We sell construction kits for children from eight years up, and need a buildable remote control car as the lead model of a new kit. A child builds it by hand, drives it indoors, takes it apart and builds something else. The electrics must therefore also drive standing models, worked by hand on the model itself, without the transmitter. The car should look like a tall racer with a rear wing. It must be able to turn round in an ordinary room, but precise steering at speed is not needed.

It is a cheap product. Our hand transmitter (2.4 GHz) and USB charging lead already exist. We are an ordinary toy maker with moulding, toolmaking, metalworking and assembly, and the usual suppliers of electronics, hardware, wire, sheet and packaging.

| Need | Target or limit |
|---|---|
| Volume | 100,000 a year |
| Size, at any wheel position | 330 long, 220 wide, 135 mm high at most |
| Mass | 400 g at most |
| Speed on a hard, level floor | 4 to 8 km/h |
| Turning round | within a space 2 m wide |
| Supply | rechargeable, 3.6 V nominal |
| Driving time per charge | 0.4 h |
| Floor joints and mat edges | clears 4 mm |
| Child's hand | 10 N down on the top, along the centre line, without damage |
| Place of use | dry rooms, house dust |
| Safety | EN 71-1 and EN IEC 62115; battery reached only with a tool, and no loose screw |
| Fits our building system | holes on an 8 mm pitch, 4.9 mm bore, 6 x 0.8 mm counterbore; cross axles 4.74 mm across, arms 1.8 mm |

The designer's answer:

**What the brief asks of the drive and frame**

A 330 g car weighs 3.2 N. With a rolling coefficient of 0.05 it needs 0.16 N to keep moving, plus a little for its bearings. That is easy. The harder points are the 10 N hand, which is three times the car's weight, the 4 mm floor clearance, and a way to turn that costs almost nothing.

The electrics have to leave the car for other models. So I make two closed modules on the 8 mm grid, a receiver box and a motor module, and build the rest from loose pieces of the system.

**A bent spine instead of a flat chassis**

Three AA nickel cells need a bay 44.4 x 52.6 mm. With the board and hand controls above them, the box becomes 56 mm wide and 32 mm deep. On a flat chassis with 37 mm wheels, a box whose seam lies at axle height reaches 16.5 mm below it, 2 mm from the floor. That fails. The flat spine is also 25 mm longer between the axles, and the wing would need taller uprights.

So the spine is an inverted V. The box climbs at 21.65° and the rear half falls at 31.5°. The side beams that join them bend by 53.13°, the angle of a 3-4-5 triangle, so their holes stay on the grid. The wheelbase is 239 mm. The lowest point is the tail edge of the rear frame, 4.8 mm above the floor.

**Gearing one small motor to walking pace**

A size 130 motor turns at 12,650 rpm on this supply, and works best at 0.7 N mm. One planetary stage of 11, 16 and 43 teeth gives 1 + 43/11 = 4.91. With a single stage and the bevel pair below, the car would run at some 30 km/h without load, and hardly pull. Two stages give 24.1, but with a 1:1 bevel pair that is only 3.7 km/h. So a 20-tooth bevel drives a 12-tooth one, and the total is 14.5.

- Without load: 12,650 / 14.46 = 875 rpm, or 6.1 km/h.
- At rated torque: about 4.8 km/h on a straight motor line.
- Push: 0.0007 x 14.5 x 0.7 / 0.0185 = 0.38 N, against roughly 0.2 N needed.

The planetary train lies in line with the motor, so the module stays within 23.8 mm square. In its toothed meshes acetal runs on nylon. The output carrier's pins are acetal in acetal planets. They rub at about 0.18 m/s, and their wear isn't shown: a life test must settle it, or the carrier gets steel pins.

The rear axle is solid, without a differential. Its frame bearings are 48 mm apart and the wheels overhang by 16 mm. A hand over the tail puts 5.8 N on each wheel, a moment of 93 N mm. In acetal that would shift the bevel pinion by 0.46 mm; in aluminium it is 0.02 mm. So this one axle is extruded aluminium, ground over its tips to 4.74 mm.

**Turning without a steering motor**

A servo with knuckles would steer properly, but adds an actuator, a linkage and a second driver. I let the whole front axle swivel on one upright pin instead, 8 mm ahead of it and 8 mm right of centre. The wheels then stand 53 and 37 mm from the pin.

The unequal arms alone do nothing: the wheel on the longer arm carries less load in the same proportion, so equal bearings give equal moments. The left wheel therefore runs on a 10.9 mm acetal bush, and the right one directly on the 4.74 mm axle. The extra drag holds the axle on a stop going forward and swings it 18° in reverse. The radius is 239 / tan 18° = 736 mm.

I estimate 2.8 N mm of swing against 2.0 N mm of friction. That is thin, and must be tested. If the axle sticks, the left wheel's bush must grow.

**The front axle under a hand**

With 10 N pressed over the nose, the swivel block loads the axle with about 11.6 N between the wheels. The moment is 11.6 x 37 x 53 / 90 = 253 N mm. The cross section has about 7 mm³, which gives 36 MPa. Acetal yields above 60 MPa. The nose would sink about 3.5 mm if the axle worked alone, still less than its 6 mm of clearance. The joiners and the beam behind it help.

**Pieces that grip, snap and come apart**

At 100,000 kits a year, with press fits that depend on a few hundredths, almost everything is injection moulded.

- **Beams, panels, connectors and shells: ABS.** It is stiff and takes colour well. Beams are cored 2.9 mm deep from both faces, which leaves thin, even walls.
- **Pins: acetal, for its spring.** A slotted end carries a 5.4 mm bead; each jaw gives 0.25 mm to pass the 4.9 mm hole. The bead slopes both ways, so a child can pull the pin out again.
- **Cross holes: 4.68 mm at their tightest.** They grip the 4.74 mm axle by 0.06 mm.
- **Tyres: TPE.** They are stretched 2 % over the rims.

**Hand controls on the box**

For standing models the box carries two thumb sticks. Each rocks on a 2 mm steel pin over two rubber-dome keys, which also centre it. There are two trim buttons for speed, a low button for pairing, and sliders for power and speed. Potentiometers would give finer control, but keys are cheaper and the motor needs only direction and a few speeds.

**Battery, board and the one visible lead**

A lithium cell would be lighter, but needs its own protection and charging control. Three AA nickel cells of 700 mAh are bought as a pack. At 0.53 A, the current at rated torque, 0.4 h uses 0.21 Ah.

The pack's plug lies in a pocket beside it, and is unplugged there for charging. The door has a captive M2 screw, which runs in a brass insert in the box. A resettable fuse on the board guards against shorts behind it, and the controller cuts the drive after 2 s above 0.8 A. The pack's own lead, which the child unplugs for every charge, lies ahead of that fuse, and a short there could burn. So the pack has a second resettable fuse at its cells, a strap in the hollow between two of them. It carries 1.2 A, against 0.53 A at rated torque.

A 3 mm two-core lead runs from the motor over the back to a latching plug, so the modules separate without tools. A moulded relief anchors it in the motor case, and a cable tie in the box. The arch between them is free and can be caught by a finger. It needs a clip on a wing upright, which isn't in the model yet.

**Building and service**

The factory closes the two modules and pulls the tyres on. The child builds the rear frame with its axle and bevels, then pins on the motor module. The side beams join it to the box. The nose follows with the front axle on its swivel pin, then struts, panels, canopy and wing, the rear wheels, and last the plug. Screws hold the two modules and the door; what the child builds pulls apart by hand.

**Check against the brief**

- **Size:** met, against 330 x 220 x 135 mm. Length is 276 mm, and about 294 mm with the front axle at full lock; width 199 mm over the wing; height about 120 mm over the lead.
- **Mass:** met on an estimate of 330 g against 400 g, to be weighed.
- **Speed:** met by calculation, 4.8 km/h at rated torque and 6.1 km/h without load, within 4 to 8 km/h.
- **Turning:** to be tested. The geometry needs about 1.7 m, if the axle swings reliably and the solid rear axle doesn't push the car wide.
- **Supply and driving time:** met, 3.6 V and 0.21 of 0.7 Ah in 0.4 h.
- **Standing models:** met as drawn. The box's sticks run the motor without the transmitter.
- **Building by hand:** to be tested. The forces to press and pull pins and axles must suit an eight-year-old.
- **Clearance:** to be tested. It is 4.8 mm with the tyres unloaded, so they may flatten by 0.8 mm at most.
- **Hand load:** to be tested. The axles have margin, but the snap joints are not proven. A hand meets the large gear first, 42 mm behind the uprights' pins: 10 x 42 / 2 / 8 = 26 N on each pin, which its joint must be shown to bear.
- **Dry rooms and dust:** to be tested. Gears and bearings are unsealed, and the bevel pair is open.
- **Battery access:** met, one captive screw. The child needs a screwdriver for every charge.
- **Other safety clauses:** to be tested. The open bevel pair can pinch a finger and needs a cover, which is still to be drawn.
- **Building system:** met at most joints, but missed in a few details. The aluminium axle's arms are 1.7 mm, to stay clear of the sockets' arms; one hole in the motor module's face is 0.4 mm longer than wide; and the box's four lower corner holes are 4.68 mm without a counterbore, to grip an axle, so they take no pin. The front wheels' bores lack the counterbore too, and the left one is 5.6 mm wide with an 11 mm bearing. These four details each serve a fit, so I ask the buyer whether they may stay. The pin holes of the two ornamental gears have the full counterbore: without it a pin's collar would hold the gear 0.75 mm off its neighbour, and the bead couldn't spring open.
- **Volume:** suits moulding; cost is not worked out.

Weak spots that stay open: the car turns only in reverse, and to one side. Its forward stop lies 0.8° off straight, so it drifts on a radius of some 17 m. The wing is trim: 10 N at its tip, 56 mm outside the upright, puts about 70 N on pins 8 mm apart, and will probably pull it off. To stay on, it needs pins further apart; the turning and the drift are for the buyer to judge.

design.py (build123d, millimetres) builds the pieces and their assembly, and ends with product, the parts list, where each made piece names the folder of its shop programs. Its other words: bodies: what moves as one, the first standing still; joins: how the copies of a body hold; joints: a tree, each at 0 in the pose drawn; stops: copies that meet at the end of a range; couples: gears, screws, belts and cables; followers: pushed along until they touch; rolls: how it runs on the floor; cables: drawn only; order: each copy with the way it comes from, and how far; show: about six seconds of the product at work; along: threaded on before the wire is fixed; planet: wheels on a carrier; yearly: how many are made in a year; spec: the ratings, loads, sizes and flows of such a product; drives: what moves each axis. Part 1 of 3:

FILE: design.py
"""Radio-controlled racer, one build of a pin-and-beam construction kit."""

import functools
from math import acos, asin, atan, atan2, cos, degrees, hypot, pi, radians, sin, tan

from build123d import *


# The kit's standard faces: 8 mm pin-and-beam system with 4.9 holes and 4.74 cross axles. Its moulds are tuned to 0.02 at these faces
PITCH = 8
PLAY = 0.1  # each piece stays this far inside its cell of the grid
BEAM_W, BEAM_H = 7.4, 7.8
HOLE_D, HOLE_LAND, RECESS_D, RECESS_H = 4.9, 3, 6, 0.8
DRAFT, BORE_DRAFT = 1, 0.6
SHUT_DRAFT = 3  # of faces along which a mould's parting steps, so that steel shuts on steel without galling
POCKET_W, POCKET_RING, POCKET_H = 5.2, 7.2, 2.9
AXLE_D, AXLE_ARM, AXLE_LEAD = 4.74, 1.8, (0.5, 0.6)
SOCKET_D, SOCKET_ARM, SOCKET_LAND = 4.68, 1.84, 3  # grips the tips of the cross
METAL_ARM = 1.7  # the metal axle's arms, as extruded, stay clear of a socket's; its tips are ground to size
STOP_D, STOP_H, END_COLLAR_D, END_COLLAR_H = 6.2, 0.8, 6.8, 1.4
PIN_D, PIN_BORE, PIN_SLOT, PIN_SLOT_L = 4.92, 3.2, 1.2, 6.2  # friction pins
COLLAR_D, COLLAR_H, BEAD_D = 5.8, 0.75, 5.4
GATE_FLAT, GATE_DIMPLE = 2.5, (2.4, 0.4)  # room for a gate's vestige: on a pin's collar, and in a socket's floor for an axle's
ARM_D, ARM_L, FLUTE_R, FLUTE_H = 7, 11.9, 2.2, 0.35  # a connector's socket arm
WAIST_R, WAIST_H, WAIST_END, SLIT_AT, SLIT = 3.3, 2.8, 1, 3.6, (1, 4.4)
CELL_H = PITCH / 2 - PLAY

# Stance: the spine is an inverted V
TYRE_R, TYRE_W, BEAD_R, RIM_W, RIDGE_R, RIDGE_W = 18.5, 21, 14, 20, 15.2, 14.6
TREADS, TREAD_W, TREAD_H = 16, 4, 0.8
FRONT_HUB, REAR_HUB, FRONT_DISH = 44, 40, 1  # a front tyre stands this far outside its hub
RIM_WEB = 1.4
DRAG_D, DRAG_L, DRAG_PLAY, DRAG_LEAD, DRAG_WALL, DRAG_CLEAR_D = 11, 7, 0.1, 0.8, 1.1, 5.6  # the left front wheel's wide bearing
SPINE_BEND, UPRIGHT_BENDS = degrees(atan2(4, 3)), (45, 45)  # the kit's bends, whose holes fall on the grid
UPRIGHT_RUN, UPRIGHT_SLOT = hypot(2 * PITCH, 2 * PITCH), 12.6
BOX_TILT, KNEE_BEND = 21.65, 22.5  # at this tilt all four wheels stand on the floor
NOSE_ELBOW, STRUT_ELBOW, STRUT_SPLAY, STRUT_L, LINK_SWING = 99, 112.5, 20, 52, 45
STEERING = (-18, 0.8)  # from the lock in reverse to the stop for straight ahead
COLUMN_LINK, COLUMN_RISE = 35, 44

# Panels: x along, y across from the low edge, z up from the base holes
SKIN, SKIN_R, CROWN, DROOP_R = 1.3, 30, (16, 8.7), 70
BASE_L, BOSS_X = 7.1, 12
SHORT_PANEL = dict(holes=(20, 28), corner=(25, -1.2), hollow=(32, 7.3), tip=(39.5, 15), heel=37)
LONG_PANEL = dict(holes=(20, 28, 36), corner=(45, 2.8), hollow=(50, 9.2), tip=(55.5, 15), heel=53)

# Open gears, module 1
GEAR_FACE, GEAR_WEB = 3.7, 1.6
BEVEL_WHEEL, BEVEL_PINION = 20, 12

# Receiver box: x across, y along, z up from the seam
BOX_W, BOX_L, BOX_TOP, BOX_FLOOR, BOX_EDGE, WALL = 56, 71.6, 15.5, 12.5, 6, 1.6
LUG_Y, LUG_W = 5 * PITCH, 55.4
DOME_Y, DOME_Z, DOME_R, DOME_FOOT, WINDOW_R, LOBE_AT, LOBE_R = 18, 8.5, 17.6, 16.1, 10, 10.6, 2.3
CAP_R, CAP_RIM, STUB_TOP, STUB_R, TAB_R, STICK_SWING = 15.5, 5.7, 23.5, 3.45, 1.6, 6.5
LOBE_REACH = 0.5  # the lobes are longer, so that a key closes before the tabs stop the stick
PIVOT_Z, PIVOT_D, PIVOT_L, POST_W, POST_R = 11, 2, 8, 3.6, 2  # a stick's post turns on a steel pin
STAND_W, STAND_L, STAND_T, STAND_GAP, STAND_PEGS, STAND_DRILL = 9.2, 6.4, 1.2, 4, (-3, 3), 2
SLIDERS = ("speed slider", "power slider")  # left, right
SLIDER_AT, KNOB_L, KNOB_W, KNOB_TOP = (18.5, 2), 5, 4, 17.6
BUTTON_AT, BUTTON_D, BUTTON_H, LAMP_AT = (-18.4, -19.5), 4.6, 2.8, (11, 0)
PAIR_AT, PAIR_SIZE, PAIR_PROUD = (0, 0), (4.6, 2.6), 0.4  # the low button between the domes
DOOR_FRONT, DOOR_GAP, DOOR_H, DOOR_EDGE, TAB_W = -31, 0.5, 4, 3, 10
NAIL_SLIT, DOOR_NOTCH, DOOR_NOTCH_AT = (17, 0.5), (5, 0.6, 2.6), 19
LEAD_D, LEAD_HOLE = 3, (12.5, 31.2)
BAY_W, BAY_L, BAY_TOP = 44.4, 52.6, 0.1  # for a pack of three AA cells
BAY_WALL, CORNER_R = 1.4, 0.7  # the bottom shell's inside corners are rounded by half this wall
CELL_D, CELL_L = 14.5, 51  # IEC HR6 in shrink film
CASE_SCREWS = [(x, y) for x in (-20, 20) for y in (-30.5, 30.5)]
POCKET_X, POCKET_L, POCKET_ROOF = 26.2, 48, BAY_WALL  # beside the pack, for the plug at which it is charged
LACE_POSTS, LACE_HOLE = [(14.5, y) for y in (-4, 3, 10)], (19.8, 21)  # that plug's lead is laced round them against a pull
DOOR_SCREW, DOOR_SCREW_D, DOOR_SCREW_L, INSERT_D, INSERT_L = (0, 31), 2, 6, 3, 4  # a captive M2 screw in a brass insert
CLIP_D, CLIP_GROOVE, CLIP_T, CLIP_ROOM = 4, 1.5, 0.4, 0.8  # DIN 6799
BOARD_W, BOARD_L, BOARD_T, BOARD_TOP, BOARD_NOTCH = 49, 60, 1.6, 7.5, (8, 3)
BOARD_SCREWS, BOARD_HOLE = [(20, -18), (-20, 18)], 2.4
BOARD_POSTS = [(-20, BUTTON_AT[1]), (20, 12), (0, -DOME_Y), (0, DOME_Y)]  # under the buttons and the sticks
KEY_AT, PACK_SOCKET_AT, MOTOR_SOCKET_AT = 8, (9, -16), (11.5, 19.5)
SCREW_D, SCREW_L, PILOT_D, BOSS_D = 2.2, 6.5, 1.7, 4.6

# Switches and lamp, to their data sheets
KEY_W, KEY_BODY, KEY_H, KEY_PLUNGER, KEY_TRAVEL = 6, 3.5, 5, 3.5, 0.25
SOFT_MAKE, SOFT_TRAVEL = 0.5, 1.3  # the rubber-dome keys under the sticks
SWITCH_L, SWITCH_W, SWITCH_H, SWITCH_TRAVEL, LEVER = 8.6, 4.4, 4.5, 2, (2, 1.5, 4)
SWITCH_PINS, SWITCH_PEGS, LAMP_PINS = (-2, 0, 2), (-4.1, 4.1), (-1.27, 1.27)

# Motor module: stations along the rear spine, from the rear axle
MODULE_W, MODULE_EDGE, MODULE_WALL = 23.8, 5, 1.4
HEAD_FACE, HEAD_BACK, CASE_FRONT, CASE_BACK, CASE_TAIL, CASE_BOSS = -28.1, -46.4, -43, -76.7, -79.6, -80
MODULE_SCREWS = [(x, y) for x in (-10.2, 10.2) for y in (-53, -71)]
SMALL_SCREW_D, SMALL_SCREW_L, SMALL_PILOT_D, SMALL_SEAT = 1.7, 6, 1.3, 2
EAR_W = 12.8  # the gear head's sides reach back into the case
NECK_R, FLANGE_W, FLANGE_R, FLANGE_T, GEAR_ROOM = 10.1, 20.8, 3.6, 1.7, -37.2
PLATE_PEGS, CASE_DOWELS, DOWEL_D = 15.8, [(x, -74.8) for x in (-7, 7)], 1.6
MOTOR_FACE, MOTOR_D, MOTOR_FLATS, MOTOR_L, MOTOR_BOSS, SHAFT_D, SHAFT_L, TAG_AT = -47.9, 20.1, 15.1, 25, 6.1, 2, 9, 6.6  # size 130
MODULE, SUN, PLANET, RING, TOOTH_ANGLE = 0.4, 11, 16, 43, 25  # two planetary stages
PLANET_W, PLANET_PIN, CARRIER_D, CARRIER_T, OUTPUT_D = 2.7, 2.4, 14.8, 1.4, 7
OUTPUT_PLATE, FIRST_PLATE = -38.9, -43.4  # rear faces of the carriers
PINION_AT, PINION_W, TOOTH_LEAD = -46.05, 2.4, 0.45  # the press stops the pinion 0.25 clear of motor and carrier
GATE_ROOM_R, GATE_ROOM_H = 2.2, 0.5  # room for the vestige of a small gear's gate
ORBIT = MODULE * (SUN + PLANET) / 2
STAGE = 1 + RING / SUN

X, Y, Z = Vector(1, 0, 0), Vector(0, 1, 0), Vector(0, 0, 1)
UP, DOWN = (Align.CENTER, Align.CENTER, Align.MIN), (Align.CENTER, Align.CENTER, Align.MAX)
SIDES = (1, -1)  # the car's left, then its right
CUT = Mode.SUBTRACT


def polar(length, angle):
    return Vector(length * cos(radians(angle)), length * sin(radians(angle)))


def lean(height, angle=DRAFT):
    return height * tan(radians(angle))


# ---------------------------------------------------------------- Features that the kit's pieces share


@functools.cache
def cross(across, arm):
    with BuildSketch() as section:
        Rectangle(across + 1, arm)
        Rectangle(arm, across + 1)
        fillet([v for v in section.vertices() if hypot(v.X, v.Y) < arm], 0.4)
        Circle(across / 2, mode=Mode.INTERSECT)
    return section.sketch


@functools.cache
def pin_hole(both=True):
    """Along z, with a lead-in and a recess for a pin's collar or bead at its top, or at both ends."""
    floor = BEAM_H / 2 - RECESS_H
    mouth = [(HOLE_D / 2, HOLE_LAND / 2), (HOLE_D / 2 + 0.03, floor), (RECESS_D / 2 - 0.03, floor), (RECESS_D / 2, PITCH / 2)]
    foot = [(r, -z) for r, z in mouth[::-1]] if both else [(HOLE_D / 2, -floor - 0.4)]
    with BuildPart() as hole:
        with BuildSketch(Plane.XZ):
            Polygon((0, foot[0][1]), *foot, *mouth, (0, PITCH / 2), align=None)
        revolve()
    return hole.part


@functools.cache
def axle_hole(half=PITCH / 2, both=True):
    """Along z: tightest at z = 0, and opening toward its mouths. A blind one grips over a straight land."""
    land = 0 if both else SOCKET_LAND
    wider = 2 * lean(half - land, BORE_DRAFT)
    mouth, waist = cross(SOCKET_D + wider, SOCKET_ARM + wider).face(), cross(SOCKET_D, SOCKET_ARM).face()
    sections = [mouth.moved(Pos(0, 0, -half)) if both else waist, waist.moved(Pos(0, 0, land)), mouth.moved(Pos(0, 0, half))]
    return Solid.make_loft([s.outer_wire() for s in sections], ruled=True)


def round_hole(d, land):
    """Through a beam's height along z: straight over its land, and opening toward both mouths."""
    with BuildPart() as hole:
        with BuildSketch(Plane.XZ):
            half = [(d / 2, land / 2), (d / 2 + 0.05, CELL_H - 0.3), (d / 2 + 0.45, PITCH / 2), (0, PITCH / 2)]
            Polygon(*[(r, -z) for r, z in half[::-1]], *half, align=None)
        revolve()
    return hole.part


def flutes(r):
    """Four shallow grooves round a radius, between the arms of its cross hole."""
    with BuildSketch() as grooves:
        with PolarLocations(r - FLUTE_H + FLUTE_R, 4, start_angle=45):
            Circle(FLUTE_R)
    return grooves.sketch


@functools.cache
def snap_end(length=PITCH):
    """Along x from the middle of the collar: shank, bead and the slot that lets the bead give."""
    tip, catch = length - PLAY, length - PLAY - RECESS_H
    with BuildPart() as end:
        with BuildSketch():
            Polygon((0, PIN_BORE / 2 - lean(length, BORE_DRAFT)), (tip, PIN_BORE / 2), (tip, PIN_D / 2 - 0.1), (catch + 0.3, BEAD_D / 2), (catch + 0.25, BEAD_D / 2), (catch, PIN_D / 2),
                    (COLLAR_H, PIN_D / 2), (COLLAR_H, COLLAR_D / 2), (0, COLLAR_D / 2), align=None)
        revolve(axis=Axis.X)
        with BuildSketch():
            with Locations((length, 0)):
                SlotOverall(2 * PIN_SLOT_L, PIN_SLOT)
        extrude(amount=PITCH / 2, both=True, taper=-BORE_DRAFT, mode=CUT)
        with BuildSketch(Plane.YZ.offset(catch)):  # the bead is oval: it passes the hole when each jaw gives 0.25, at 2.3 % strain
            Circle(BEAD_D)
            SlotOverall(BEAD_D - 0.02, HOLE_D - 0.02, mode=CUT)
        extrude(amount=PITCH, mode=CUT)
    return end.part


@functools.cache
def tube_pockets():
    """Cores out both faces over a hole that runs along y, and leaves its tube standing."""
    with BuildPart() as pockets:
        with BuildSketch(Plane.XY.offset(PITCH / 2)):
            Rectangle(8.7, 4.3)
        extrude(amount=-POCKET_H, taper=DRAFT)
        Cylinder(POCKET_RING / 2, PITCH, rotation=(90, 0, 0), mode=CUT)
        mirror(about=Plane.XY)
    return pockets.part


@functools.cache
def bead_window(depth):
    """An upright window behind a blind pin hole, in which the bead springs out."""
    with BuildPart() as window:
        with BuildSketch():
            Rectangle(RECESS_D, depth)
        extrude(amount=PITCH / 2, taper=-BORE_DRAFT, both=True)
    return window.part


def run(start, angle, holes):
    return [Vector(start) + polar(k * PITCH, angle) for k in range(holes)]


def beam(legs, holes, keyed=(), slots=()):
    """legs: the centre lines; holes: pin holes; keyed: cross holes with their angles; slots: long holes with theirs."""
    middles = [(Location((a + b) / 2, (0, 0, degrees(atan2((b - a).Y, (b - a).X)))), (b - a).length) for a, b in legs]
    with BuildPart() as pockets:  # cored out between the holes
        for middle, length in middles:
            if any((middle.position - spot).length < 1 for spot, _ in slots):
                continue
            with BuildSketch(Plane(middle).offset(BEAM_H / 2)):
                Rectangle(length, POCKET_W)
            extrude(amount=-POCKET_H, taper=DRAFT)
        with Locations(*holes, *(spot for spot, _ in keyed)):
            Cone(POCKET_RING / 2 + lean(PITCH / 2), POCKET_RING / 2, PITCH / 2, align=UP, mode=CUT)
    cores = [core for core in pockets.solids() if core.volume > 8]
    with BuildPart() as part:
        for middle, length in middles:
            with BuildSketch(Plane(middle)):
                SlotCenterToCenter(length, BEAM_W)
            extrude(amount=BEAM_H / 2, both=True, taper=DRAFT)
        add(cores + [core.mirror(Plane.XY) for core in cores], mode=CUT)
        with Locations(*holes):
            add(pin_hole(), mode=CUT)
        for spot, angle in keyed:
            with Locations(spot):
                add(axle_hole(), rotation=(0, 0, angle), mode=CUT)
        for spot, angle in slots:
            flat = Plane(Location(spot, (0, 0, angle)))
            with BuildSketch(flat):
                SlotOverall(UPRIGHT_SLOT, HOLE_D)
            extrude(amount=PITCH / 2, both=True, taper=-DRAFT, mode=CUT)
            with BuildSketch(flat.offset(BEAM_H / 2), flat.offset(-BEAM_H / 2)):
                SlotOverall(UPRIGHT_SLOT + RECESS_D - HOLE_D, RECESS_D)
            extrude(amount=RECESS_H, both=True, mode=CUT)
    return part.part


# ---------------------------------------------------------------- Beams and frame


def straight_beam(count):
    holes = run((0, 0), 0, count)
    return beam([(holes[0], holes[-1])], holes)


def make_beam_2():
    return straight_beam(2)


def make_beam_3():
    return straight_beam(3)


def make_beam_5():
    return straight_beam(5)


def make_beam_7():
    return straight_beam(7)


def make_axle_link():
    keyed, eye = run((0, 0), 0, 2)
    return beam([(keyed, eye)], [eye], [(keyed, 0)])


def make_t_beam():
    bar, stem = run((-PITCH, 0), 0, 3), run((0, 0), 90, 3)
    return beam([(bar[0], bar[-1]), (stem[0], stem[-1])], bar + stem[1:])


def l_beam(long, short, keyed_end=False):
    """The corner at the origin, the long leg along x, the short one along y."""
    a, b = run((0, 0), 0, long), run((0, 0), 90, short)
    return beam([(a[0], a[-1]), (b[0], b[-1])], a[:long - keyed_end] + b[1:], [(a[-1], 0)] * keyed_end)


def make_l_beam_3x5():
    return l_beam(5, 3)


def make_l_beam_3x4():
    return l_beam(4, 3)


def make_l_beam_2x4():
    return l_beam(4, 2, keyed_end=True)


def make_side_beam():
    rear, front = run((0, 0), 0, 7), run((0, 0), 180 + SPINE_BEND, 3)
    return beam([(rear[0], rear[-1]), (front[0], front[-1])], rear[:-1] + front[1:2], [(rear[-1], 0), (front[-1], SPINE_BEND)])


def make_wing_upright():
    foot = run((-2 * PITCH, 0), 0, 3)
    mast = run(polar(UPRIGHT_RUN, UPRIGHT_BENDS[0]), sum(UPRIGHT_BENDS), 7)
    return beam([(foot[0], foot[-1]), (foot[-1], mast[0]), (mast[0], mast[-1])], foot[1:] + mast[:-1],
                [(foot[0], 0), (mast[-1], sum(UPRIGHT_BENDS))], [(mast[0] / 2, UPRIGHT_BENDS[0])])


ROW_UPRIGHT = [k * PITCH for k in (-3, -1, 1, 3)]  # a seven-hole row: holes that stand, and holes that lie
ROW_LEVEL = [k * PITCH for k in (-2, 0, 2)]
END_LEVEL = [k * PITCH for k in (-1, 0, 1)]


CHEEK_L = 25.2


def frame_cheek():
    """Cores out the face of a frame's end round its three holes, along z."""
    with BuildPart() as pockets:
        with BuildSketch(Plane.XY.offset(PITCH / 2)):
            Rectangle(CHEEK_L, POCKET_W)
        extrude(amount=-POCKET_H, taper=DRAFT)
        with Locations(*[(x, 0) for x in END_LEVEL]):
            Cone(POCKET_RING / 2 + lean(PITCH / 2), POCKET_RING / 2, PITCH / 2, align=UP, mode=CUT)
    return pockets.part


def make_frame():
    rows = [Pos(x, s * 2 * PITCH) * Rot(0, 0, 90 - s * 90) for x in ROW_LEVEL for s in SIDES]
    ends = [Pos(s * 3 * PITCH, y) * Rot(0, 0, -s * 90) for y in END_LEVEL for s in SIDES]
    with BuildPart() as frame:
        with BuildSketch():
            RectangleRounded(6 * PITCH + BEAM_H, 4 * PITCH + BEAM_H, CELL_H)
        extrude(amount=BEAM_H / 2, both=True, taper=DRAFT)
        with BuildSketch():
            Rectangle(6 * PITCH - BEAM_H, 4 * PITCH - BEAM_H)
        extrude(amount=PITCH / 2, both=True, taper=-DRAFT, mode=CUT)
        with Locations(*[(x, s * 2 * PITCH) for x in ROW_UPRIGHT for s in SIDES]):
            add(pin_hole(), mode=CUT)
        with Locations(*rows):
            add(tube_pockets(), mode=CUT)
        with Locations(*[Plane((s * 3 * PITCH, 0, 0), x_dir=Y, z_dir=X * s) for s in SIDES]):
            add(frame_cheek(), mode=CUT)
        with Locations(*rows, *ends):
            add(pin_hole(False), rotation=(-90, 0, 0), mode=CUT)
            with Locations((0, -CELL_H)):
                add(bead_window(2 * RECESS_H), mode=CUT)
    return frame.part


# ---------------------------------------------------------------- Pins, axles and bushes


def make_pin():
    with BuildPart() as pin:
        add(snap_end())
        mirror(about=Plane.YZ)
        split(bisect_by=Plane.XY.offset(GATE_FLAT), keep=Keep.BOTTOM)
    return pin.part


def make_long_pin():
    with BuildPart() as pin:
        with Locations((-PITCH / 2, 0)):
            add(snap_end(2 * PITCH))
            add(snap_end(), rotation=(0, 0, 180))
        split(bisect_by=Plane.XY.offset(GATE_FLAT), keep=Keep.BOTTOM)
    return pin.part


def cross_bar(start, end, ends=(True, True), arm=AXLE_ARM):
    """A cross axle along x, with a lead-in at each free end."""
    r, (drop, length) = AXLE_D / 2 + 0.1, AXLE_LEAD
    a, b = (drop * free for free in ends)
    with BuildPart() as bar:
        with BuildSketch(Plane.YZ.offset(start)):
            add(cross(AXLE_D, arm))
        extrude(amount=end - start)
        with BuildSketch():
            Polygon((start, 0), (end, 0), (end, r - b), (end - length, r), (start + length, r), (start, r - a), align=None)
        revolve(axis=Axis.X, mode=Mode.INTERSECT)
    return bar.part


def make_axle_pin():
    with BuildPart() as pin:
        add(snap_end(), rotation=(0, 0, 180))
        with Locations((-0.5, 0)):
            Cylinder(PIN_D / 2 - 0.3, 1, rotation=(0, 90, 0))  # the floor of the bore
        add(cross_bar(0, PITCH - PLAY, (False, True)))
        split(bisect_by=Plane.XY.offset(GATE_FLAT), keep=Keep.BOTTOM)
    return pin.part


def axle(modules):
    return cross_bar(PLAY - modules * PITCH / 2, modules * PITCH / 2 - PLAY)


def make_axle_2():
    return axle(2)


def make_axle_3():
    return axle(3)


def make_axle_4():
    return axle(4)


def make_strut():
    return axle(STRUT_L / PITCH - 1)


def stop_axle(modules):
    with BuildPart() as part:
        add(cross_bar(0, modules * PITCH - PLAY, (False, True)))
        with Locations((-STOP_H / 2, 0)):
            Cylinder(STOP_D / 2, STOP_H, rotation=(0, 90, 0))
    return part.part


def make_stop_axle():
    return stop_axle(4)


def make_front_axle():
    return stop_axle(13)


REAR_AXLE_L = 12.5 * PITCH


def make_rear_axle():
    return cross_bar(-REAR_AXLE_L / 2, REAR_AXLE_L / 2, arm=METAL_ARM)


def bush(outline):
    """Along z; outline: radius and height, from the middle to one end."""
    half = outline[-1][1]
    with BuildPart() as part:
        with BuildSketch(Plane.XZ):
            Polygon((0, -half), *[(r, -z) for r, z in outline[:0:-1]], *outline, (0, half), align=None)
        revolve()
        add(axle_hole(half + PLAY), mode=CUT)
    return part.part


LIP_Z = CELL_H - 0.4  # the middle of a sleeve's lip


def make_sleeve():
    """Fluted, with a lip at its upper end."""
    r, under = ARM_D / 2, 2 * LIP_Z - CELL_H
    with BuildPart() as sleeve:
        with BuildSketch(Plane.XY.offset(under)):
            Circle(r + lean(CELL_H))
            add(flutes(r + lean(CELL_H)), mode=CUT)
        extrude(amount=-under - CELL_H, taper=BORE_DRAFT)
        with Locations((0, 0, LIP_Z)):
            Cylinder(BEAM_W / 2 + PLAY, CELL_H - under)
        add(axle_hole(), mode=CUT)
    return sleeve.part


def make_spacer():
    with BuildPart() as spacer:
        with BuildSketch():
            Circle(CELL_H)
        extrude(amount=BEAM_H / 2, both=True, taper=DRAFT)
        add(pin_hole(), mode=CUT)
    return spacer.part


def make_half_bush():
    return bush([(BEAM_W / 2, 0), (BEAM_W / 2 - lean(1.5), 1.5), (BEAM_W / 2 - 0.4, PITCH / 4 - PLAY)])


def make_drag_bush():
    """The left front wheel's journal, with a flat for the gate's vestige"""
    r = (DRAG_D - DRAG_PLAY) / 2
    with BuildPart() as journal:
        add(bush([(r, 0), (r, DRAG_L / 2 - DRAG_LEAD), (r - DRAG_LEAD, DRAG_L / 2)]))
        split(bisect_by=Plane.YZ.offset(r - GATE_ROOM_H), keep=Keep.BOTTOM)
    return journal.part


def make_collar():
    return bush([(END_COLLAR_D / 2, 0), (END_COLLAR_D / 2 - 0.05, END_COLLAR_H / 2)])


def make_joiner():
    half = PITCH - PLAY
    with BuildPart() as joiner:
        add(bush([(BEAM_W / 2, 0), (BEAM_W / 2 - lean(half - 0.3), half - 0.3), (BEAM_W / 2 - 0.4, half)]))
        with BuildSketch():
            Rectangle(BEAM_W - 0.8, BEAM_W - 0.8, rotation=45)  # four flats to grip it by
        extrude(amount=PITCH, both=True, taper=DRAFT, mode=Mode.INTERSECT)
    return joiner.part


# ---------------------------------------------------------------- Connectors and blocks


@functools.cache
def socket_arm():
    """Along z from a connector's boss, before its socket is cut."""
    with BuildPart() as arm:
        with BuildSketch(Plane.XY.offset(1)):
            Circle(ARM_D / 2)
        extrude(amount=ARM_L - 1)
        chamfer(arm.edges().group_by(Axis.Z)[-1], 0.25)
        with BuildSketch():
            add(flutes(ARM_D / 2))
        extrude(amount=ARM_L, mode=CUT)
    return arm.part


BAND_ENDS, BAND_EDGE = (CELL_H, 6.2, 10, ARM_L), 1.9  # top and bottom grip over the same length
BANDS = list(zip(BAND_ENDS, BAND_ENDS[1:], (1, -1, 1)))


@functools.cache
def slanted_socket():
    """Along x: a cross socket in three bands, open to the top and the bottom in turn."""
    with BuildPart() as room:  # the shop's slides draw only square to each other, so the mould's plates form it through these windows
        with BuildSketch(Plane.YZ.offset(CELL_H)):
            add(cross(SOCKET_D, SOCKET_ARM))
        extrude(amount=PITCH + 1)
        for start, end, side in BANDS:
            length = end - start + (end == ARM_L)
            for height, width in ((0, SOCKET_D + 0.01), (BAND_EDGE, PITCH)):
                for z in (height, ARM_D / 2 + PLAY):  # the plates shut on each other along the ends between the bands
                    first = start - lean(z, SHUT_DRAFT if start > CELL_H else DRAFT)
                    with BuildSketch(Plane.XY.offset(side * z)):
                        with Locations((first, 0)):
                            Rectangle(start + length + lean(z, SHUT_DRAFT) - first, width + 2 * lean(z - height), align=(Align.MIN, Align.CENTER))
                loft(ruled=True)
    return room.part


def connector(*angles):
    """A boss with a pin hole along z, and an arm with a cross socket at each angle."""
    arms = [Plane(origin=(0, 0, 0), x_dir=Z, z_dir=polar(1, angle)) for angle in angles]
    with BuildPart() as part:
        with BuildSketch():
            Circle(BEAM_W / 2)
        extrude(amount=BEAM_H / 2, both=True, taper=DRAFT)
        with Locations(*arms):
            add(socket_arm())
        for angle, arm in zip(angles, arms):
            if angle % 90:
                add(slanted_socket(), rotation=(0, 0, angle), mode=CUT)
            else:
                with Locations(arm.offset(CELL_H)):
                    add(axle_hole(PITCH + PLAY, False), mode=CUT)
                    Cylinder(GATE_DIMPLE[0] / 2, GATE_DIMPLE[1], align=DOWN, mode=CUT)
        add(pin_hole(), mode=CUT)
    return part.part


def make_end_connector():
    return connector(0)


def make_straight_connector():
    return connector(0, 180)


def make_knee_connector():
    return connector(0, 180 - KNEE_BEND)


def make_elbow_connector():
    return connector(0, NOSE_ELBOW)


def make_strut_connector():
    return connector(0, STRUT_ELBOW)


def make_eye_pin():
    with BuildPart() as part:
        with BuildSketch():
            Circle(BEAM_W / 2)
        extrude(amount=BEAM_H / 2, both=True, taper=DRAFT)
        with BuildSketch(Plane.YZ):
            Circle(COLLAR_D / 2)
        extrude(amount=PITCH / 2)
        with Locations((PITCH / 2, 0)):
            add(snap_end())
        add(axle_hole(), mode=CUT)  # keyed on the front axle
    return part.part


def cross_block(hole):
    """A cross hole along z at the origin, the second hole along y one pitch further."""
    with BuildPart() as block:
        with BuildSketch():
            SlotCenterPoint((PITCH, 0), (0, 0), BEAM_H)
        extrude(amount=BEAM_H / 2, both=True, taper=DRAFT)
        with BuildSketch(Plane.XZ):
            SlotCenterPoint((0, 0), (PITCH, 0), BEAM_H - 0.02)
        extrude(amount=PITCH, both=True, mode=Mode.INTERSECT)
        with BuildSketch(Plane.XZ):  # a waist between two rims
            Polygon((WAIST_R, -WAIST_H), (5, -WAIST_H - 0.1), (5, WAIST_H + 0.1), (WAIST_R, WAIST_H), align=None)
        ring = revolve(mode=Mode.PRIVATE)
        add(split(ring, Plane.YZ.offset(WAIST_END), Keep.BOTTOM, mode=Mode.PRIVATE), mode=CUT)
        add(axle_hole(), mode=CUT)
        with BuildSketch(Plane.XZ):  # a slit between the two holes
            with Locations((SLIT_AT, 0)):
                Rectangle(*SLIT)
        extrude(amount=PITCH / 2, both=True, taper=-BORE_DRAFT, mode=CUT)
        with Locations((PITCH, 0)):
            add(hole, rotation=(90, 0, 0), mode=CUT)
    return block.part


def make_cross_block():
    return cross_block(pin_hole())


def make_swivel_block():
    return cross_block(axle_hole())  # keyed on the front axle as on the king pin


def double_block():
    """Pin holes along z at both ends, and one along y between them."""
    with BuildPart() as block:
        with BuildSketch():
            SlotCenterToCenter(2 * PITCH, BEAM_H)
        extrude(amount=BEAM_H / 2, both=True, taper=DRAFT)
        add(tube_pockets(), mode=CUT)
        add(pin_hole(), rotation=(90, 0, 0), mode=CUT)
        with Locations((PITCH, 0), (-PITCH, 0)):
            add(pin_hole(), mode=CUT)
    return block.part


def make_four_pin_block():
    with BuildPart() as block:
        add(double_block())
        for x in (PITCH, -PITCH):
            with Locations((x, 0)):
                Cylinder(COLLAR_D / 2, PITCH, rotation=(90, 0, 0))
                add(pin_hole(), mode=CUT)
                with PolarLocations(PITCH / 2, 2, start_angle=90):
                    add(snap_end())
    return block.part


# ---------------------------------------------------------------- Panels


def skin_section(inset, floor):
    """Across the panel: an arc that wraps the low and the high base hole, closed down to the floor."""
    low, high, r = Vector(0, 0), Vector(CROWN), BEAM_W / 2 - inset
    rise = (high - low).normalized()
    centre = (low + high) / 2 + Vector(rise.Y, -rise.X) * ((SKIN_R - BEAM_W / 2) ** 2 - (high - low).length ** 2 / 4) ** 0.5
    a, b = (c + (c - centre).normalized() * r for c in (low, high))
    with BuildSketch() as section:
        with BuildLine():
            RadiusArc(low - X * r, a, r)
            RadiusArc(a, b, SKIN_R - inset)
            RadiusArc(b, high + X * r, r)
            Polyline(high + X * r, (high.X + r - lean(high.Y - floor), floor), (lean(-floor) - r, floor), low - X * r)
        make_face()
    return section.sketch


def swept(section, start, straight, end):
    """A section run along the panel: straight, then drooping to the tip."""
    with BuildPart() as body:
        with BuildSketch(Plane.YZ.offset(start)):
            add(section)
        extrude(amount=straight - start)
        with BuildSketch(Plane.YZ.offset(straight)):
            add(section)
        revolve(axis=Axis((straight, 0, CROWN[1] - DROOP_R), Y), revolution_arc=degrees((end - straight) / DROOP_R))
    return body.part


@functools.cache
def bead_groove():
    """Room for a bead under the skin, open downward; 1 long on z."""
    r = BEAD_D / 2 + PLAY
    with BuildPart() as groove:
        with BuildSketch():
            Circle(r)
            Polygon((-r, 0), (-r - lean(4), -4), (r + lean(4), -4), (r, 0), align=None)
        extrude(amount=1)
    return groove.part


BASE_HOLES = [(0, 0), (PITCH, 0), (2 * PITCH, 0), (2 * PITCH, PITCH)]
PANEL_SIDE = 2 * PITCH + CELL_H
BASE_BACK = Plane((BASE_L, 0, CROWN[1] + BEAM_W / 2), z_dir=(-1, 0, lean(1)))  # the drafted inner faces of base and rail
RAIL_BACK = Plane((0, PANEL_SIDE - BEAM_H + RECESS_H + 0.05, PITCH + BEAM_W / 2), z_dir=(0, 1, lean(1)))


def panel(holes, corner, hollow, tip, heel):
    r, high = BEAM_W / 2, CROWN[0] + BEAM_W / 2
    with BuildPart() as part:
        with BuildSketch(mode=Mode.PRIVATE) as skin:
            add(skin_section(0, -r))
            add(skin_section(SKIN, -2 * r), mode=CUT)
            Polygon((-5, -12), (22, -12), (22, CROWN[1] - 0.6), (PITCH + 4, CROWN[1] - 0.6), (0, -0.6), (-5, -0.6), align=None, mode=CUT)  # it ends at its widest lines
        add(swept(skin.sketch, PLAY, holes[-1], tip[0] + 4))
        with BuildSketch(Plane.XY.offset(-5)):  # the swept outline
            with BuildLine():
                Polyline(tip, (heel, high + 0.3), (0, high + 0.3), (0, -r - 1), (BOSS_X, -r - 1), (BOSS_X, -r + 1), corner)
                ThreePointArc(corner, hollow, tip)
            make_face()
        extrude(amount=20, mode=Mode.INTERSECT)
        with BuildSketch(Plane.YZ.offset(PLAY)):  # the base, with four holes along the panel
            add(skin_section(0, -r))
            with Locations((PITCH, -r)):
                Rectangle(4 * PITCH, 2 * r, mode=CUT)
                with Locations((0, r)):
                    SlotCenterToCenter(2 * PITCH - 0.3, BEAM_W - 0.1)
        base = extrude(amount=BASE_L, mode=Mode.PRIVATE)
        add(split(base, BASE_BACK, mode=Mode.PRIVATE))
        with BuildSketch(Plane.YZ, mode=Mode.PRIVATE) as spandrel:  # cored out between the holes and the skin
            add(skin_section(SKIN, -r))
            with Locations((PITCH, 1.5)):
                Rectangle(4 * PITCH, 2 * PITCH, align=(Align.CENTER, Align.MAX), mode=CUT)
            with Locations(*BASE_HOLES):
                Circle(BEAM_W / 2 + 0.05, mode=CUT)
        extrude(spandrel.sketch.faces().sort_by(SortBy.AREA)[-1], POCKET_H, dir=X, mode=CUT)
        with BuildSketch(Plane.XZ.offset(-PANEL_SIDE)):  # the rail, with holes across the panel
            SlotCenterPoint(((holes[0] + holes[-1]) / 2, PITCH), (holes[-1], PITCH), BEAM_W)
        rail = extrude(amount=BEAM_H, mode=Mode.PRIVATE)
        add(split(rail, RAIL_BACK, mode=Mode.PRIVATE))
        with BuildPart(mode=Mode.PRIVATE) as under:  # what joins the rail and the boss to the skin
            with BuildSketch(Plane.XY.offset(PITCH)):
                with Locations(((holes[0] + holes[-1]) / 2, CROWN[0] - 0.5)):
                    Rectangle(holes[-1] - holes[0] + BEAM_W + 0.06, 6.6)
            extrude(amount=5, taper=-DRAFT)
            split(bisect_by=RAIL_BACK)
            with Locations((BOSS_X, 0, -CELL_H)):
                Cone(r - lean(CELL_H), r + lean(CELL_H), BEAM_H, align=UP)
            with Locations((BOSS_X, 0, 2.9)):
                Cone(4.5, 4.5 + lean(8), 8, align=UP)
            add(swept(skin_section(0.3, -2 * r), 0, holes[-1], tip[0]), mode=Mode.INTERSECT)
        add(under.part)
        with Locations((BOSS_X, 0, -CELL_H)):
            Cone(r - lean(CELL_H) + 0.02, r + 0.02, CELL_H, align=UP)
        with Locations((BOSS_X, 0, 0)):
            Cone(r + 0.02, r - lean(CELL_H), CELL_H, align=UP)
            add(pin_hole(), mode=CUT)
            with Locations((0, 0, CELL_H)):
                Cone(r - 0.15, r, 8, align=UP, mode=CUT)
        with Locations(*[(PITCH / 2, y, z) for y, z in BASE_HOLES]):
            add(pin_hole(False), rotation=(0, -90, 0), mode=CUT)
        with Locations(Plane((BASE_L - 0.1, 0, 0), x_dir=Y, z_dir=X)):
            add(bead_groove(), mode=CUT)
        for x in holes:
            with Locations((x, 2 * PITCH, PITCH)):
                add(pin_hole(False), rotation=(-90, 0, 0), mode=CUT)
            with Locations(Plane((x, PANEL_SIDE - BEAM_H + RECESS_H + 0.05, PITCH), x_dir=X, z_dir=-Y)):
                add(bead_groove(), mode=CUT)
    return part.part


def other_hand(piece):
    with BuildPart() as part:
        mirror(piece, Plane.XZ)
    return part.part


@functools.cache
def make_short_panel_a():
    return panel(**SHORT_PANEL)


def make_short_panel_b():
    return other_hand(make_short_panel_a())


@functools.cache
def make_long_panel_a():
    return panel(**LONG_PANEL)


def make_long_panel_b():
    return other_hand(make_long_panel_a())


# ---------------------------------------------------------------- Gears and wheels


def toothed(teeth, root, flank, turn=0):
    """An outline with a tooth on x. flank: radius and half angle at the foot, the middle and the tip of a flank."""
    def point(r, half, k, side):
        return polar(r, turn + 360 * k / teeth + side * half * 180 / pi)

    edges = []
    for k in range(teeth):
        for side in SIDES:
            edges.append(Edge.make_three_point_arc(*(point(r, half, k, side) for r, half in flank)))
            if root < flank[0][0]:
                edges.append(Edge.make_line(point(root, flank[0][1], k, side), point(*flank[0], k, side)))
        edges.append(Edge.make_line(point(*flank[2], k, -1), point(*flank[2], k, 1)))
        edges.append(Edge.make_line(point(root, flank[0][1], k, 1), point(root, flank[0][1], k + 1, -1)))
    outline = Face(Wire(edges))
    return outline if outline.normal_at().Z > 0 else -outline


def spur(teeth, module, addendum=0.9, dedendum=1.2, backlash=0.15, angle=20, turn=0):
    """Involute teeth; addendum, dedendum and backlash in modules."""
    pitch, base = module * teeth / 2, module * teeth / 2 * cos(radians(angle))
    root, tip = pitch - dedendum * module, pitch + addendum * module

    def involute(r):
        return tan(acos(base / r)) - acos(base / r)

    foot = root if root > base - 0.1 * module else base
    flank = [(r, (pi / 2 - backlash) / teeth + involute(pitch) - involute(max(r, base))) for r in (foot, (foot + tip) / 2, tip)]
    return toothed(teeth, root, flank, turn)


def holed_gear(teeth, holes, keyed, ring_h):
    with BuildPart() as gear:
        Cylinder(teeth / 2 - 1.5, ring_h)
        with Locations((0, 0, GEAR_WEB / 2)):
            recess = Cone(teeth / 2 - 2.8, teeth / 2 - 2.6, 3, align=UP, mode=CUT)
        mirror(recess, Plane.XY, mode=CUT)
        with Locations(*keyed):
            Cylinder(3.2, BEAM_H - 2.4)
        if len(keyed) > 1:
            with PolarLocations(teeth / 2 - 7.5, 4, start_angle=45):
                Box(10.4, 1.1, GEAR_FACE - 0.4)
        with Locations(*holes):
            add(gear_collar(3.6, DRAFT))
        with Locations(*holes):
            add(pin_hole(), mode=CUT)
        with Locations(*keyed):
            add(axle_hole(), mode=CUT)
        with BuildSketch():
            add(spur(teeth, 1, addendum=0.75))
            Circle(teeth / 2 - 2, mode=CUT)
        extrude(amount=GEAR_FACE / 2, both=True)
    return gear.part


@functools.cache
def gear_collar(r, draft):
    with BuildPart() as collar:
        Cone(r, r - lean(CELL_H, draft), CELL_H, align=UP)
        mirror(about=Plane.XY)
    return collar.part


INNER_HOLES = [(a * PITCH / 2, b * PITCH / 2) for a in SIDES for b in SIDES]


def make_large_gear():
    outer = [p for x, y in INNER_HOLES for p in ((3 * x, y), (x, 3 * y))]
    return holed_gear(40, INNER_HOLES + outer, [(0, 0), *(polar(PITCH, a) for a in range(0, 360, 90))], GEAR_FACE + 0.4)


def make_small_gear():
    return holed_gear(24, INNER_HOLES, [(0, 0)], GEAR_FACE + 1.6)


def double_bevel(teeth, mate, centre):
    """Spherical involute teeth on both faces; centre: from its middle to the apex of the pitch cone."""
    cone, slant = atan(teeth / mate), hypot(teeth, mate) / 2
    base = asin(sin(cone) * cos(radians(20)))
    root, tip = cone - atan(1.15 / slant), cone + atan(0.9 / slant)

    def involute(g):
        return acos(cos(g) / cos(base)) / sin(base) - acos(min(tan(base) / tan(g), 1)) if g > base else 0

    def section(z):
        d, foot = centre - abs(z), max(root, base)
        flank = [(d * tan(g), (pi / 2 - 0.12) / teeth + involute(cone) - involute(g)) for g in (foot, (foot + tip) / 2, tip)]
        return toothed(teeth, d * tan(root), flank).moved(Pos(0, 0, z))

    heel = centre - mate / 2
    with BuildPart() as gear:
        loft([section(z) for z in (-CELL_H, -heel, heel, CELL_H)], ruled=True)
        Cylinder(teeth / 2 + 0.95, PITCH, mode=Mode.INTERSECT)
        if teeth > mate:
            with BuildSketch(Plane.XY.offset(CELL_H), Plane.XY.offset(-CELL_H)):
                Circle(4.7)
                Circle(3.4, mode=CUT)
            extrude(amount=POCKET_H, both=True, mode=CUT)
        add(axle_hole(), mode=CUT)
    return gear.part


BEVEL_WHEEL_AT, BEVEL_PINION_AT = PITCH, 1.5 * PITCH


def make_bevel_wheel():
    return double_bevel(BEVEL_WHEEL, BEVEL_PINION, BEVEL_WHEEL_AT)


def make_bevel_pinion():
    return double_bevel(BEVEL_PINION, BEVEL_WHEEL, BEVEL_PINION_AT)


def wheel_rim(dish, bore):
    """About its hub, with z outward."""
    outer, inner = dish + RIM_W / 2, dish - RIM_W / 2
    ridge_out, ridge_in, web = dish + RIDGE_W / 2, dish - RIDGE_W / 2, RIM_WEB / 2
    with BuildPart() as rim:
        with BuildSketch(Plane.XZ):
            Polygon((0, -CELL_H), (3.6, -CELL_H), (3.7, -web), (12.7, -web), (12.9, inner), (BEAD_R, inner), (BEAD_R + 0.05, ridge_in),
                    (RIDGE_R - 0.15, ridge_in), (RIDGE_R, 0), (RIDGE_R - 0.15, ridge_out), (BEAD_R + 0.05, ridge_out), (BEAD_R, outer),
                    (12.9, outer), (12.8, outer - 4), (11.6, outer - 4.6), (11.4, web), (5.3, web), (5.2, CELL_H - 0.5), (3.7, CELL_H - 0.5), (3.6, CELL_H), (0, CELL_H), align=None)
        revolve()
        with BuildSketch(Plane.XY.offset(-web)):  # six pairs of ribs on the inner side
            with PolarLocations(8.2, 6, start_angle=30):
                with GridLocations(0, 2.3, 1, 2):
                    Rectangle(10.2, 1)
        extrude(amount=web - CELL_H + 0.3, taper=DRAFT)
        with PolarLocations(8.3, 6):
            Cylinder(1.6, 2 * web, mode=CUT)
        add(bore, mode=CUT)
    return rim.part


def make_rim():
    return wheel_rim(0, axle_hole())


def make_front_rim():
    return wheel_rim(FRONT_DISH, round_hole(HOLE_D, 2 * HOLE_LAND))  # it runs free on the axle, so that the car can turn


def make_drag_rim():
    """The left front rim. Its inner hub overhangs the drag bush and its bore clears the axle, so it drags more than the right one"""
    floor, mouth = -RIM_WEB / 2, -RIM_WEB / 2 - DRAG_L
    r, hub, clear = DRAG_D / 2, DRAG_D / 2 + DRAG_WALL, DRAG_CLEAR_D / 2
    with BuildPart() as rim:
        add(make_front_rim())
        with Locations((0, 0, floor)):
            Cone(hub - lean(DRAG_L, BORE_DRAFT), hub, DRAG_L, align=DOWN)
        with BuildSketch(Plane.XZ):
            Polygon((0, mouth), (r + 0.2, mouth), (r + lean(DRAG_L - 0.5, BORE_DRAFT), mouth + 0.5), (r, floor),
                    (clear, floor), (clear, 0), (clear + lean(CELL_H), CELL_H), (0, CELL_H), align=None)
        revolve(mode=CUT)
    return rim.part


def tyre_section(depth):
    half, r = TYRE_W / 2, TYRE_R - depth
    with BuildSketch(Plane.XZ) as section:
        with BuildLine():
            ThreePointArc((r - 0.9, 2 - half), (r, 0), (r - 0.9, half - 2))
            for s in SIDES:
                ThreePointArc((r - 0.9, s * (half - 2)), (r - 1.5, s * (half - 0.65)), (r - 2.8, s * half))
            Polyline((r - 2.8, half), (0, half), (0, -half), (r - 2.8, -half))
        make_face()
    return section.sketch


TYRE_BORE, TYRE_ROOM = BEAD_R - 0.3, 15.7  # stretched 2 % on the rim, and hollow under the tread


def make_tyre():
    bead = RIDGE_W / 2 + PLAY
    with BuildPart(mode=Mode.PRIVATE) as grooves:
        for side in SIDES:
            with PolarLocations(TYRE_R - 4, TREADS, start_angle=side * 90 / TREADS):
                with Locations(Plane((0, 0, side * (TYRE_W / 2 + 0.2)), x_dir=Y, z_dir=X)):
                    add(tread_groove())
        revolve(tyre_section(TREAD_H).face(), mode=CUT)
    with BuildPart() as tyre:
        revolve(tyre_section(0).face())
        add(grooves.part, mode=CUT)
        with BuildSketch(Plane.XZ):
            Polygon((0, -TYRE_W), (TYRE_BORE, -TYRE_W), (TYRE_BORE, -bead), (RIDGE_R, -bead), (TYRE_ROOM, 3 - bead), (TYRE_ROOM + 0.2, 0), (TYRE_ROOM, bead - 3),
                    (RIDGE_R, bead), (TYRE_BORE, bead), (TYRE_BORE, TYRE_W), (0, TYRE_W), align=None)
        revolve(mode=CUT)
    return tyre.part


@functools.cache
def tread_groove():
    with BuildPart() as groove:
        with BuildSketch():
            RectangleRounded(TREAD_W, TYRE_W, 1)
        extrude(amount=5)
    return groove.part


# ---------------------------------------------------------------- Receiver box


def box_body(inset, depth, edge):
    """One shell's outline from the seam up, drawn in by inset. Its ends are widest at the middle of the lug rows."""
    w, l, h = BOX_W / 2 - inset, BOX_L / 2 - inset, depth - inset
    with BuildPart() as body:
        with BuildSketch(Plane.XZ) as section:
            Polygon((-w, 0), (w, 0), (w - lean(h), h), (lean(h) - w, h), align=None)
            if edge > inset:
                fillet(section.vertices().group_by(Axis.Y)[-1], edge - inset)
        extrude(amount=BOX_L, both=True)
        with BuildSketch(Plane.YZ):
            end = [(l, 0), (l - lean(depth), depth)] if inset else [(l - lean(PITCH, SHUT_DRAFT), 0), (l, PITCH), (l - lean(depth - PITCH), depth)]
            Polygon(*end, *[(-y, z) for y, z in end[::-1]], align=None)
        extrude(amount=BOX_W, both=True, mode=Mode.INTERSECT)
    return body.part


@functools.cache
def lug_row(gripping):
    """Seven holes across the box's end, about the row's middle; the outer two of the lower row grip an axle at any angle."""
    with BuildPart() as row:
        with BuildSketch() as plan:
            with Locations((0, CELL_H)):
                Rectangle(LUG_W, PITCH + 0.9, align=(Align.CENTER, Align.MAX))
            fillet(plan.vertices().group_by(Axis.Y)[-1], PITCH / 2)
        extrude(amount=BEAM_H / 2, both=True, taper=DRAFT)
        with Locations(*[(x, 0) for x in ROW_LEVEL]):
            add(tube_pockets(), mode=CUT)
            add(pin_hole(False), rotation=(-90, 0, 0), mode=CUT)
            with Locations((0, 0.45 - PITCH / 2)):
                add(bead_window(1.1), mode=CUT)
        with Locations(*[(x, 0) for x in ROW_UPRIGHT[gripping:4 - gripping]]):
            add(pin_hole(), mode=CUT)
        if gripping:
            with Locations((ROW_UPRIGHT[0], 0), (ROW_UPRIGHT[-1], 0)):
                add(round_hole(SOCKET_D, SOCKET_LAND), mode=CUT)
    return row.part


def top_body(inset):
    with BuildPart() as body:
        add(box_body(inset, BOX_TOP, BOX_EDGE))
        with Locations(*[(0, s * DOME_Y, DOME_Z) for s in SIDES]):
            Sphere(DOME_R - inset, arc_size1=15, align=None)
    return body.part


def stick_window(lobe):
    with BuildSketch() as window:
        Circle(WINDOW_R)
        with GridLocations(2 * polar(LOBE_AT, 45).X, 2 * polar(LOBE_AT, 45).Y + LOBE_REACH, 2, 2):
            SlotCenterToCenter(LOBE_REACH, 2 * lobe, rotation=90)
        fillet([v for v in window.vertices() if abs(hypot(v.X, v.Y) - WINDOW_R) < 0.01 and abs(v.Y) > 1], 3)
    return window.sketch


def button_outline(more):
    """A trim button, with a tongue toward its twin."""
    with BuildSketch() as outline:
        Circle(BUTTON_D / 2 + more)
        Rectangle(1.6 + 2 * more, PITCH / 2 - PLAY + more, align=(Align.CENTER, Align.MIN))
    return outline.sketch


SPIGOT_Z = 0.5  # the top's bosses end in sockets of the bottom

def make_box_top():
    ceiling = BOX_TOP - WALL
    with BuildPart() as top:
        add(top_body(0))
        with Locations(*[(0, s * DOME_Y, ceiling) for s in SIDES]):
            Cone(DOME_FOOT + 0.1, DOME_FOOT, WALL + 1.2, align=UP)
        add(top_body(WALL), mode=CUT)
        for spots, foot in ((CASE_SCREWS, SPIGOT_Z), (BOARD_SCREWS, BOARD_TOP)):
            with Locations(*[(x, y, foot) for x, y in spots]):
                Cone(BOSS_D / 2, BOSS_D / 2 + lean(ceiling - foot), ceiling - foot + 0.3, align=UP)
                Cone(PILOT_D / 2 + 0.05, PILOT_D / 2 + 0.05 - lean(ceiling - foot, BORE_DRAFT), ceiling - foot - 0.2, align=UP, mode=CUT)
        with BuildSketch(Plane.XY.offset(ceiling - 0.5)):
            with Locations(*[(0, s * DOME_Y) for s in SIDES]):
                add(stick_window(LOBE_R))
            with Locations(*[(s * SLIDER_AT[0], SLIDER_AT[1]) for s in SIDES]):
                RectangleRounded(KNOB_W + 0.6, KNOB_L + SWITCH_TRAVEL + 0.7, 1.5)
            with Locations(BUTTON_AT):
                with PolarLocations(PITCH / 2, 2, start_angle=90):
                    add(button_outline(0.25), rotation=90)
            with Locations(PAIR_AT):
                RectangleRounded(PAIR_SIZE[0] + 0.5, PAIR_SIZE[1] + 0.5, 0.7)
            with Locations(LAMP_AT):
                Circle(1.7)
            with Locations(LEAD_HOLE):
                Circle(LEAD_D / 2 + 0.3)
        extrude(amount=15, mode=CUT)
        with Locations((0, 0, PITCH)):
            with PolarLocations(LUG_Y, 2, start_angle=90):
                add(lug_row(False), rotation=(0, 0, -90))
    return top.part


def bay_body(more, reach=0.0):
    """The pack's bay, in the bottom shell's coordinates; it widens toward the door."""
    with BuildPart() as bay:
        with BuildSketch(Plane.XY.offset(-BAY_TOP - more)):
            RectangleRounded(BAY_W + 2 * more, BAY_L + 2 * more, 2 + more)
        extrude(amount=BAY_TOP + more + BOX_FLOOR + reach, taper=-BORE_DRAFT)
        fillet(bay.edges().group_by(Axis.Z)[0], CORNER_R + more)
    return bay.part


def pocket_body(more, reach=0.0):
    """The plug's pocket, between the bay and the side wall, in the same coordinates."""
    with BuildPart() as pocket:
        with BuildSketch(Plane.XY.offset(POCKET_ROOF - more)):
            with Locations((-POCKET_X - more, 0)):
                RectangleRounded(POCKET_X + more - BAY_W / 2 + 2, POCKET_L + 2 * more, 1, align=(Align.MIN, Align.CENTER))
        extrude(amount=BOX_FLOOR + reach - POCKET_ROOF + more, taper=-BORE_DRAFT)
        if not more:
            fillet(pocket.edges().group_by(Axis.Z)[0], CORNER_R)
    return pocket.part


def inside_corners(part):
    """The edges at which two faces meet in a sharp hollow."""
    solid, sides = part.solid(), {}
    for face in solid.faces():
        for edge in face.edges():
            sides.setdefault(edge, []).append(face.normal_at(edge @ 0.5))
    turns = {edge: normals[0] - normals[-1] for edge, normals in sides.items()}
    return [edge for edge, turn in turns.items() if turn.length > 0.5 and solid.is_inside(edge @ 0.5 + turn * 0.02)]


WELL_D, WELL_SEAT, STRIP_H, TAB_Z, TAB_T = 4.8, 1, 16.3, 13.3, 1.4
STRIP_BACK = Plane((0, DOOR_FRONT - DOOR_GAP, BOX_FLOOR), z_dir=(0, -1, -lean(1, SHUT_DRAFT)))
SOCKET_WINDOW = (9, 9.6)  # in the bay's roof, to clear a socket of the board and its plug


def make_box_bottom():
    """Drawn as it is moulded, with z from the seam toward the door."""
    roof, slots = -BAY_TOP - BAY_WALL, BOX_FLOOR - WALL - CORNER_R - PLAY
    with BuildPart() as bottom:
        add(box_body(0, BOX_FLOOR, 0))
        with BuildPart(mode=Mode.PRIVATE) as strip:  # the fixed strip ahead of the door
            add(box_body(0, STRIP_H, DOOR_EDGE))
            split(bisect_by=STRIP_BACK)
        add(strip.part)
        add(box_body(WALL, BOX_FLOOR, 0), mode=CUT)
        add(bay_body(BAY_WALL, -0.5))
        add(pocket_body(BAY_WALL, -0.5))
        fillet([edge for edge in inside_corners(bottom.part) if edge.center().Z < BOX_FLOOR - WALL / 2], CORNER_R)
        with Locations(*[(-x, y, roof) for x, y in CASE_SCREWS]):
            Cone(WELL_D / 2 + 1.3, WELL_D / 2 + 1.5, BOX_FLOOR - roof - 0.5, align=UP)
        with Locations(*[(-x, y, BOARD_T - BOARD_TOP) for x, y in BOARD_POSTS]):
            Cone(1.3, 1.4, BOARD_TOP - BOARD_T + roof + 0.3, align=UP)
        with Locations(*[(-x, y, roof + 0.3) for x, y in LACE_POSTS]):
            Cone(0.9, 0.95, 2.7, align=DOWN)
        with Locations((*DOOR_SCREW, BOX_FLOOR - 0.5)):
            Cone(INSERT_D + 0.5, INSERT_D + 0.65, CLIP_ROOM + INSERT_L + 2, align=DOWN)
        add(bay_body(0, 1), mode=CUT)
        add(pocket_body(0, 1), mode=CUT)
        with Locations(*[(-x, y) for x, y in CASE_SCREWS]):
            Cylinder(SCREW_D / 2 + PLAY, PITCH, mode=CUT)
            with Locations((0, 0, -SPIGOT_Z)):
                Cylinder(BOSS_D / 2 + 0.15, 2, align=DOWN, mode=CUT)
            with Locations((0, 0, WELL_SEAT)):
                Cone(WELL_D / 2, WELL_D / 2 + lean(STRIP_H), STRIP_H, align=UP, mode=CUT)
        with Locations((*DOOR_SCREW, BOX_FLOOR)):
            Cylinder(CLIP_D / 2 + 0.3, CLIP_ROOM, align=DOWN, mode=CUT)
            Cylinder(INSERT_D / 2 - 0.03, CLIP_ROOM + INSERT_L + 1, align=DOWN, mode=CUT)  # the insert is melted in
        with Locations(*[(-x, y + 1.1) for x, y in (PACK_SOCKET_AT, MOTOR_SOCKET_AT)]):
            Box(*SOCKET_WINDOW, PITCH / 2, mode=CUT)
        with Locations((-LACE_HOLE[0], LACE_HOLE[1])):
            Cylinder(1.5, PITCH / 2, mode=CUT)
        with BuildSketch(Plane.XY.offset(slots)):  # takes the door's tab, and cores the strip
            with Locations((0, DOOR_FRONT - 1.55)):
                Rectangle(TAB_W + 0.8, 3)
            with Locations(*[(s * 11.6, DOOR_FRONT - 2.4) for s in SIDES]):
                Rectangle(9, 1.3)
        extrude(amount=TAB_Z + TAB_T + 0.2 - slots, taper=BORE_DRAFT, mode=CUT)
        with Locations((0, 0, PITCH)):
            with PolarLocations(LUG_Y, 2, start_angle=90):
                add(lug_row(True), rotation=(0, 0, -90))
    return bottom.part


def door_body(inset):
    w, h = BOX_W / 2 - lean(BOX_FLOOR) - inset, DOOR_H - inset
    with BuildPart() as body:
        with BuildSketch(Plane.XZ) as section:
            Polygon((-w, 0), (w, 0), (w - lean(h), h), (lean(h) - w, h), align=None)
            fillet(section.vertices().group_by(Axis.Y)[-1], DOOR_EDGE - inset)
        extrude(amount=BOX_L, both=True)
        with BuildSketch(Plane.YZ):
            rear = BOX_L / 2 - 0.1 - inset
            front = DOOR_FRONT - inset
            Polygon((front, 0), (rear, 0), (rear - lean(DOOR_H), DOOR_H), (front + lean(DOOR_H), DOOR_H), align=None)
        extrude(amount=BOX_W, both=True, mode=Mode.INTERSECT)
    return body.part


DOOR_WALL, DOOR_SEAT = 1.4, 1.6


def door_notches():
    """A slit for the finger nail on each side, and two notches at the rear."""
    with BuildPart() as notches:
        with Locations(*[(s * BOX_W / 2, (BOX_L - NAIL_SLIT[0]) / 2) for s in SIDES]):
            Box(4, *NAIL_SLIT, align=UP)
        with Locations(*[(s * DOOR_NOTCH_AT, (BOX_L - DOOR_NOTCH[1]) / 2 - PLAY) for s in SIDES]):
            Box(*DOOR_NOTCH, align=UP)
    return notches.part


def make_door():
    """With z from the box's floor outward."""
    with BuildPart() as door:
        add(door_body(0))
        add(door_body(DOOR_WALL), mode=CUT)
        with Locations(DOOR_SCREW):
            Cylinder(WELL_D / 2 + 1.3, DOOR_H - 1, align=UP)
            Cylinder(DOOR_SCREW_D / 2 + PLAY, PITCH, mode=CUT)
            with Locations((0, 0, DOOR_SEAT)):
                Cone(WELL_D / 2, WELL_D / 2 + 0.1, DOOR_H, align=UP, mode=CUT)
        with BuildSketch(Plane.YZ):  # the tab that slides under the fixed strip
            z = TAB_Z - BOX_FLOOR
            Polygon((DOOR_FRONT - 2.6, z), (DOOR_FRONT + 1.6, z), (DOOR_FRONT + 1.6, DOOR_H - 1), (DOOR_FRONT + 0.1, DOOR_H - 1),
                    (DOOR_FRONT + 0.1, z + TAB_T), (DOOR_FRONT - 2, z + TAB_T), (DOOR_FRONT - 2.6, z + 1), align=None)
        extrude(amount=TAB_W / 2, both=True)
        add(door_notches(), mode=CUT)
    return door.part


def make_stick():
    """About the centre of its dome."""
    foot, pivot = BOARD_TOP + KEY_H - DOME_Z, PIVOT_Z - DOME_Z
    with BuildPart() as tabs:  # they stop it in the lobes of the window
        with PolarLocations(LOBE_AT, 4, start_angle=45):
            with Locations((0, 0, CAP_RIM)):
                Cone(TAB_R + 0.1, TAB_R - 0.03, 11, align=UP)
        Sphere(DOME_R + 0.4, mode=Mode.INTERSECT)
    with BuildPart() as feet:  # each stands on a key, whose rubber dome centres the stick
        with Locations(*[(0, s * KEY_AT, foot) for s in SIDES]):
            Cone(1.1, 1.35, CAP_R - foot, align=UP)
        Sphere(CAP_R - 0.7, mode=Mode.INTERSECT)
    with BuildPart() as stub:
        with BuildSketch(Plane.XY.offset(CAP_R - 2)):
            Circle(STUB_R)
            add(flutes(STUB_R), mode=CUT)
        extrude(amount=STUB_TOP - CAP_R + 2, taper=DRAFT)
    with BuildPart() as stick:
        Sphere(CAP_R, arc_size1=10, align=None)
        add(tabs.part)
        add(stub.part)
        Sphere(CAP_R - 1.5, mode=CUT)
        split(bisect_by=Plane.XY.offset(CAP_RIM))
        with BuildSketch(Plane.XY.offset(pivot)):  # the post
            Rectangle(POST_W, 2 * POST_R)
        extrude(amount=CAP_R - 1.35 - pivot, taper=-BORE_DRAFT)
        with Locations((0, 0, pivot)):
            Cylinder(POST_R, POST_W, rotation=(0, 90, 0))
            Cylinder(PIVOT_D / 2 + PLAY, PIVOT_L, rotation=(0, 90, 0), mode=CUT)
        add(feet.part)
        with Locations((0, 0, STUB_TOP - 7)):
            add(axle_hole(7 + PLAY, False), mode=CUT)
    return stick.part
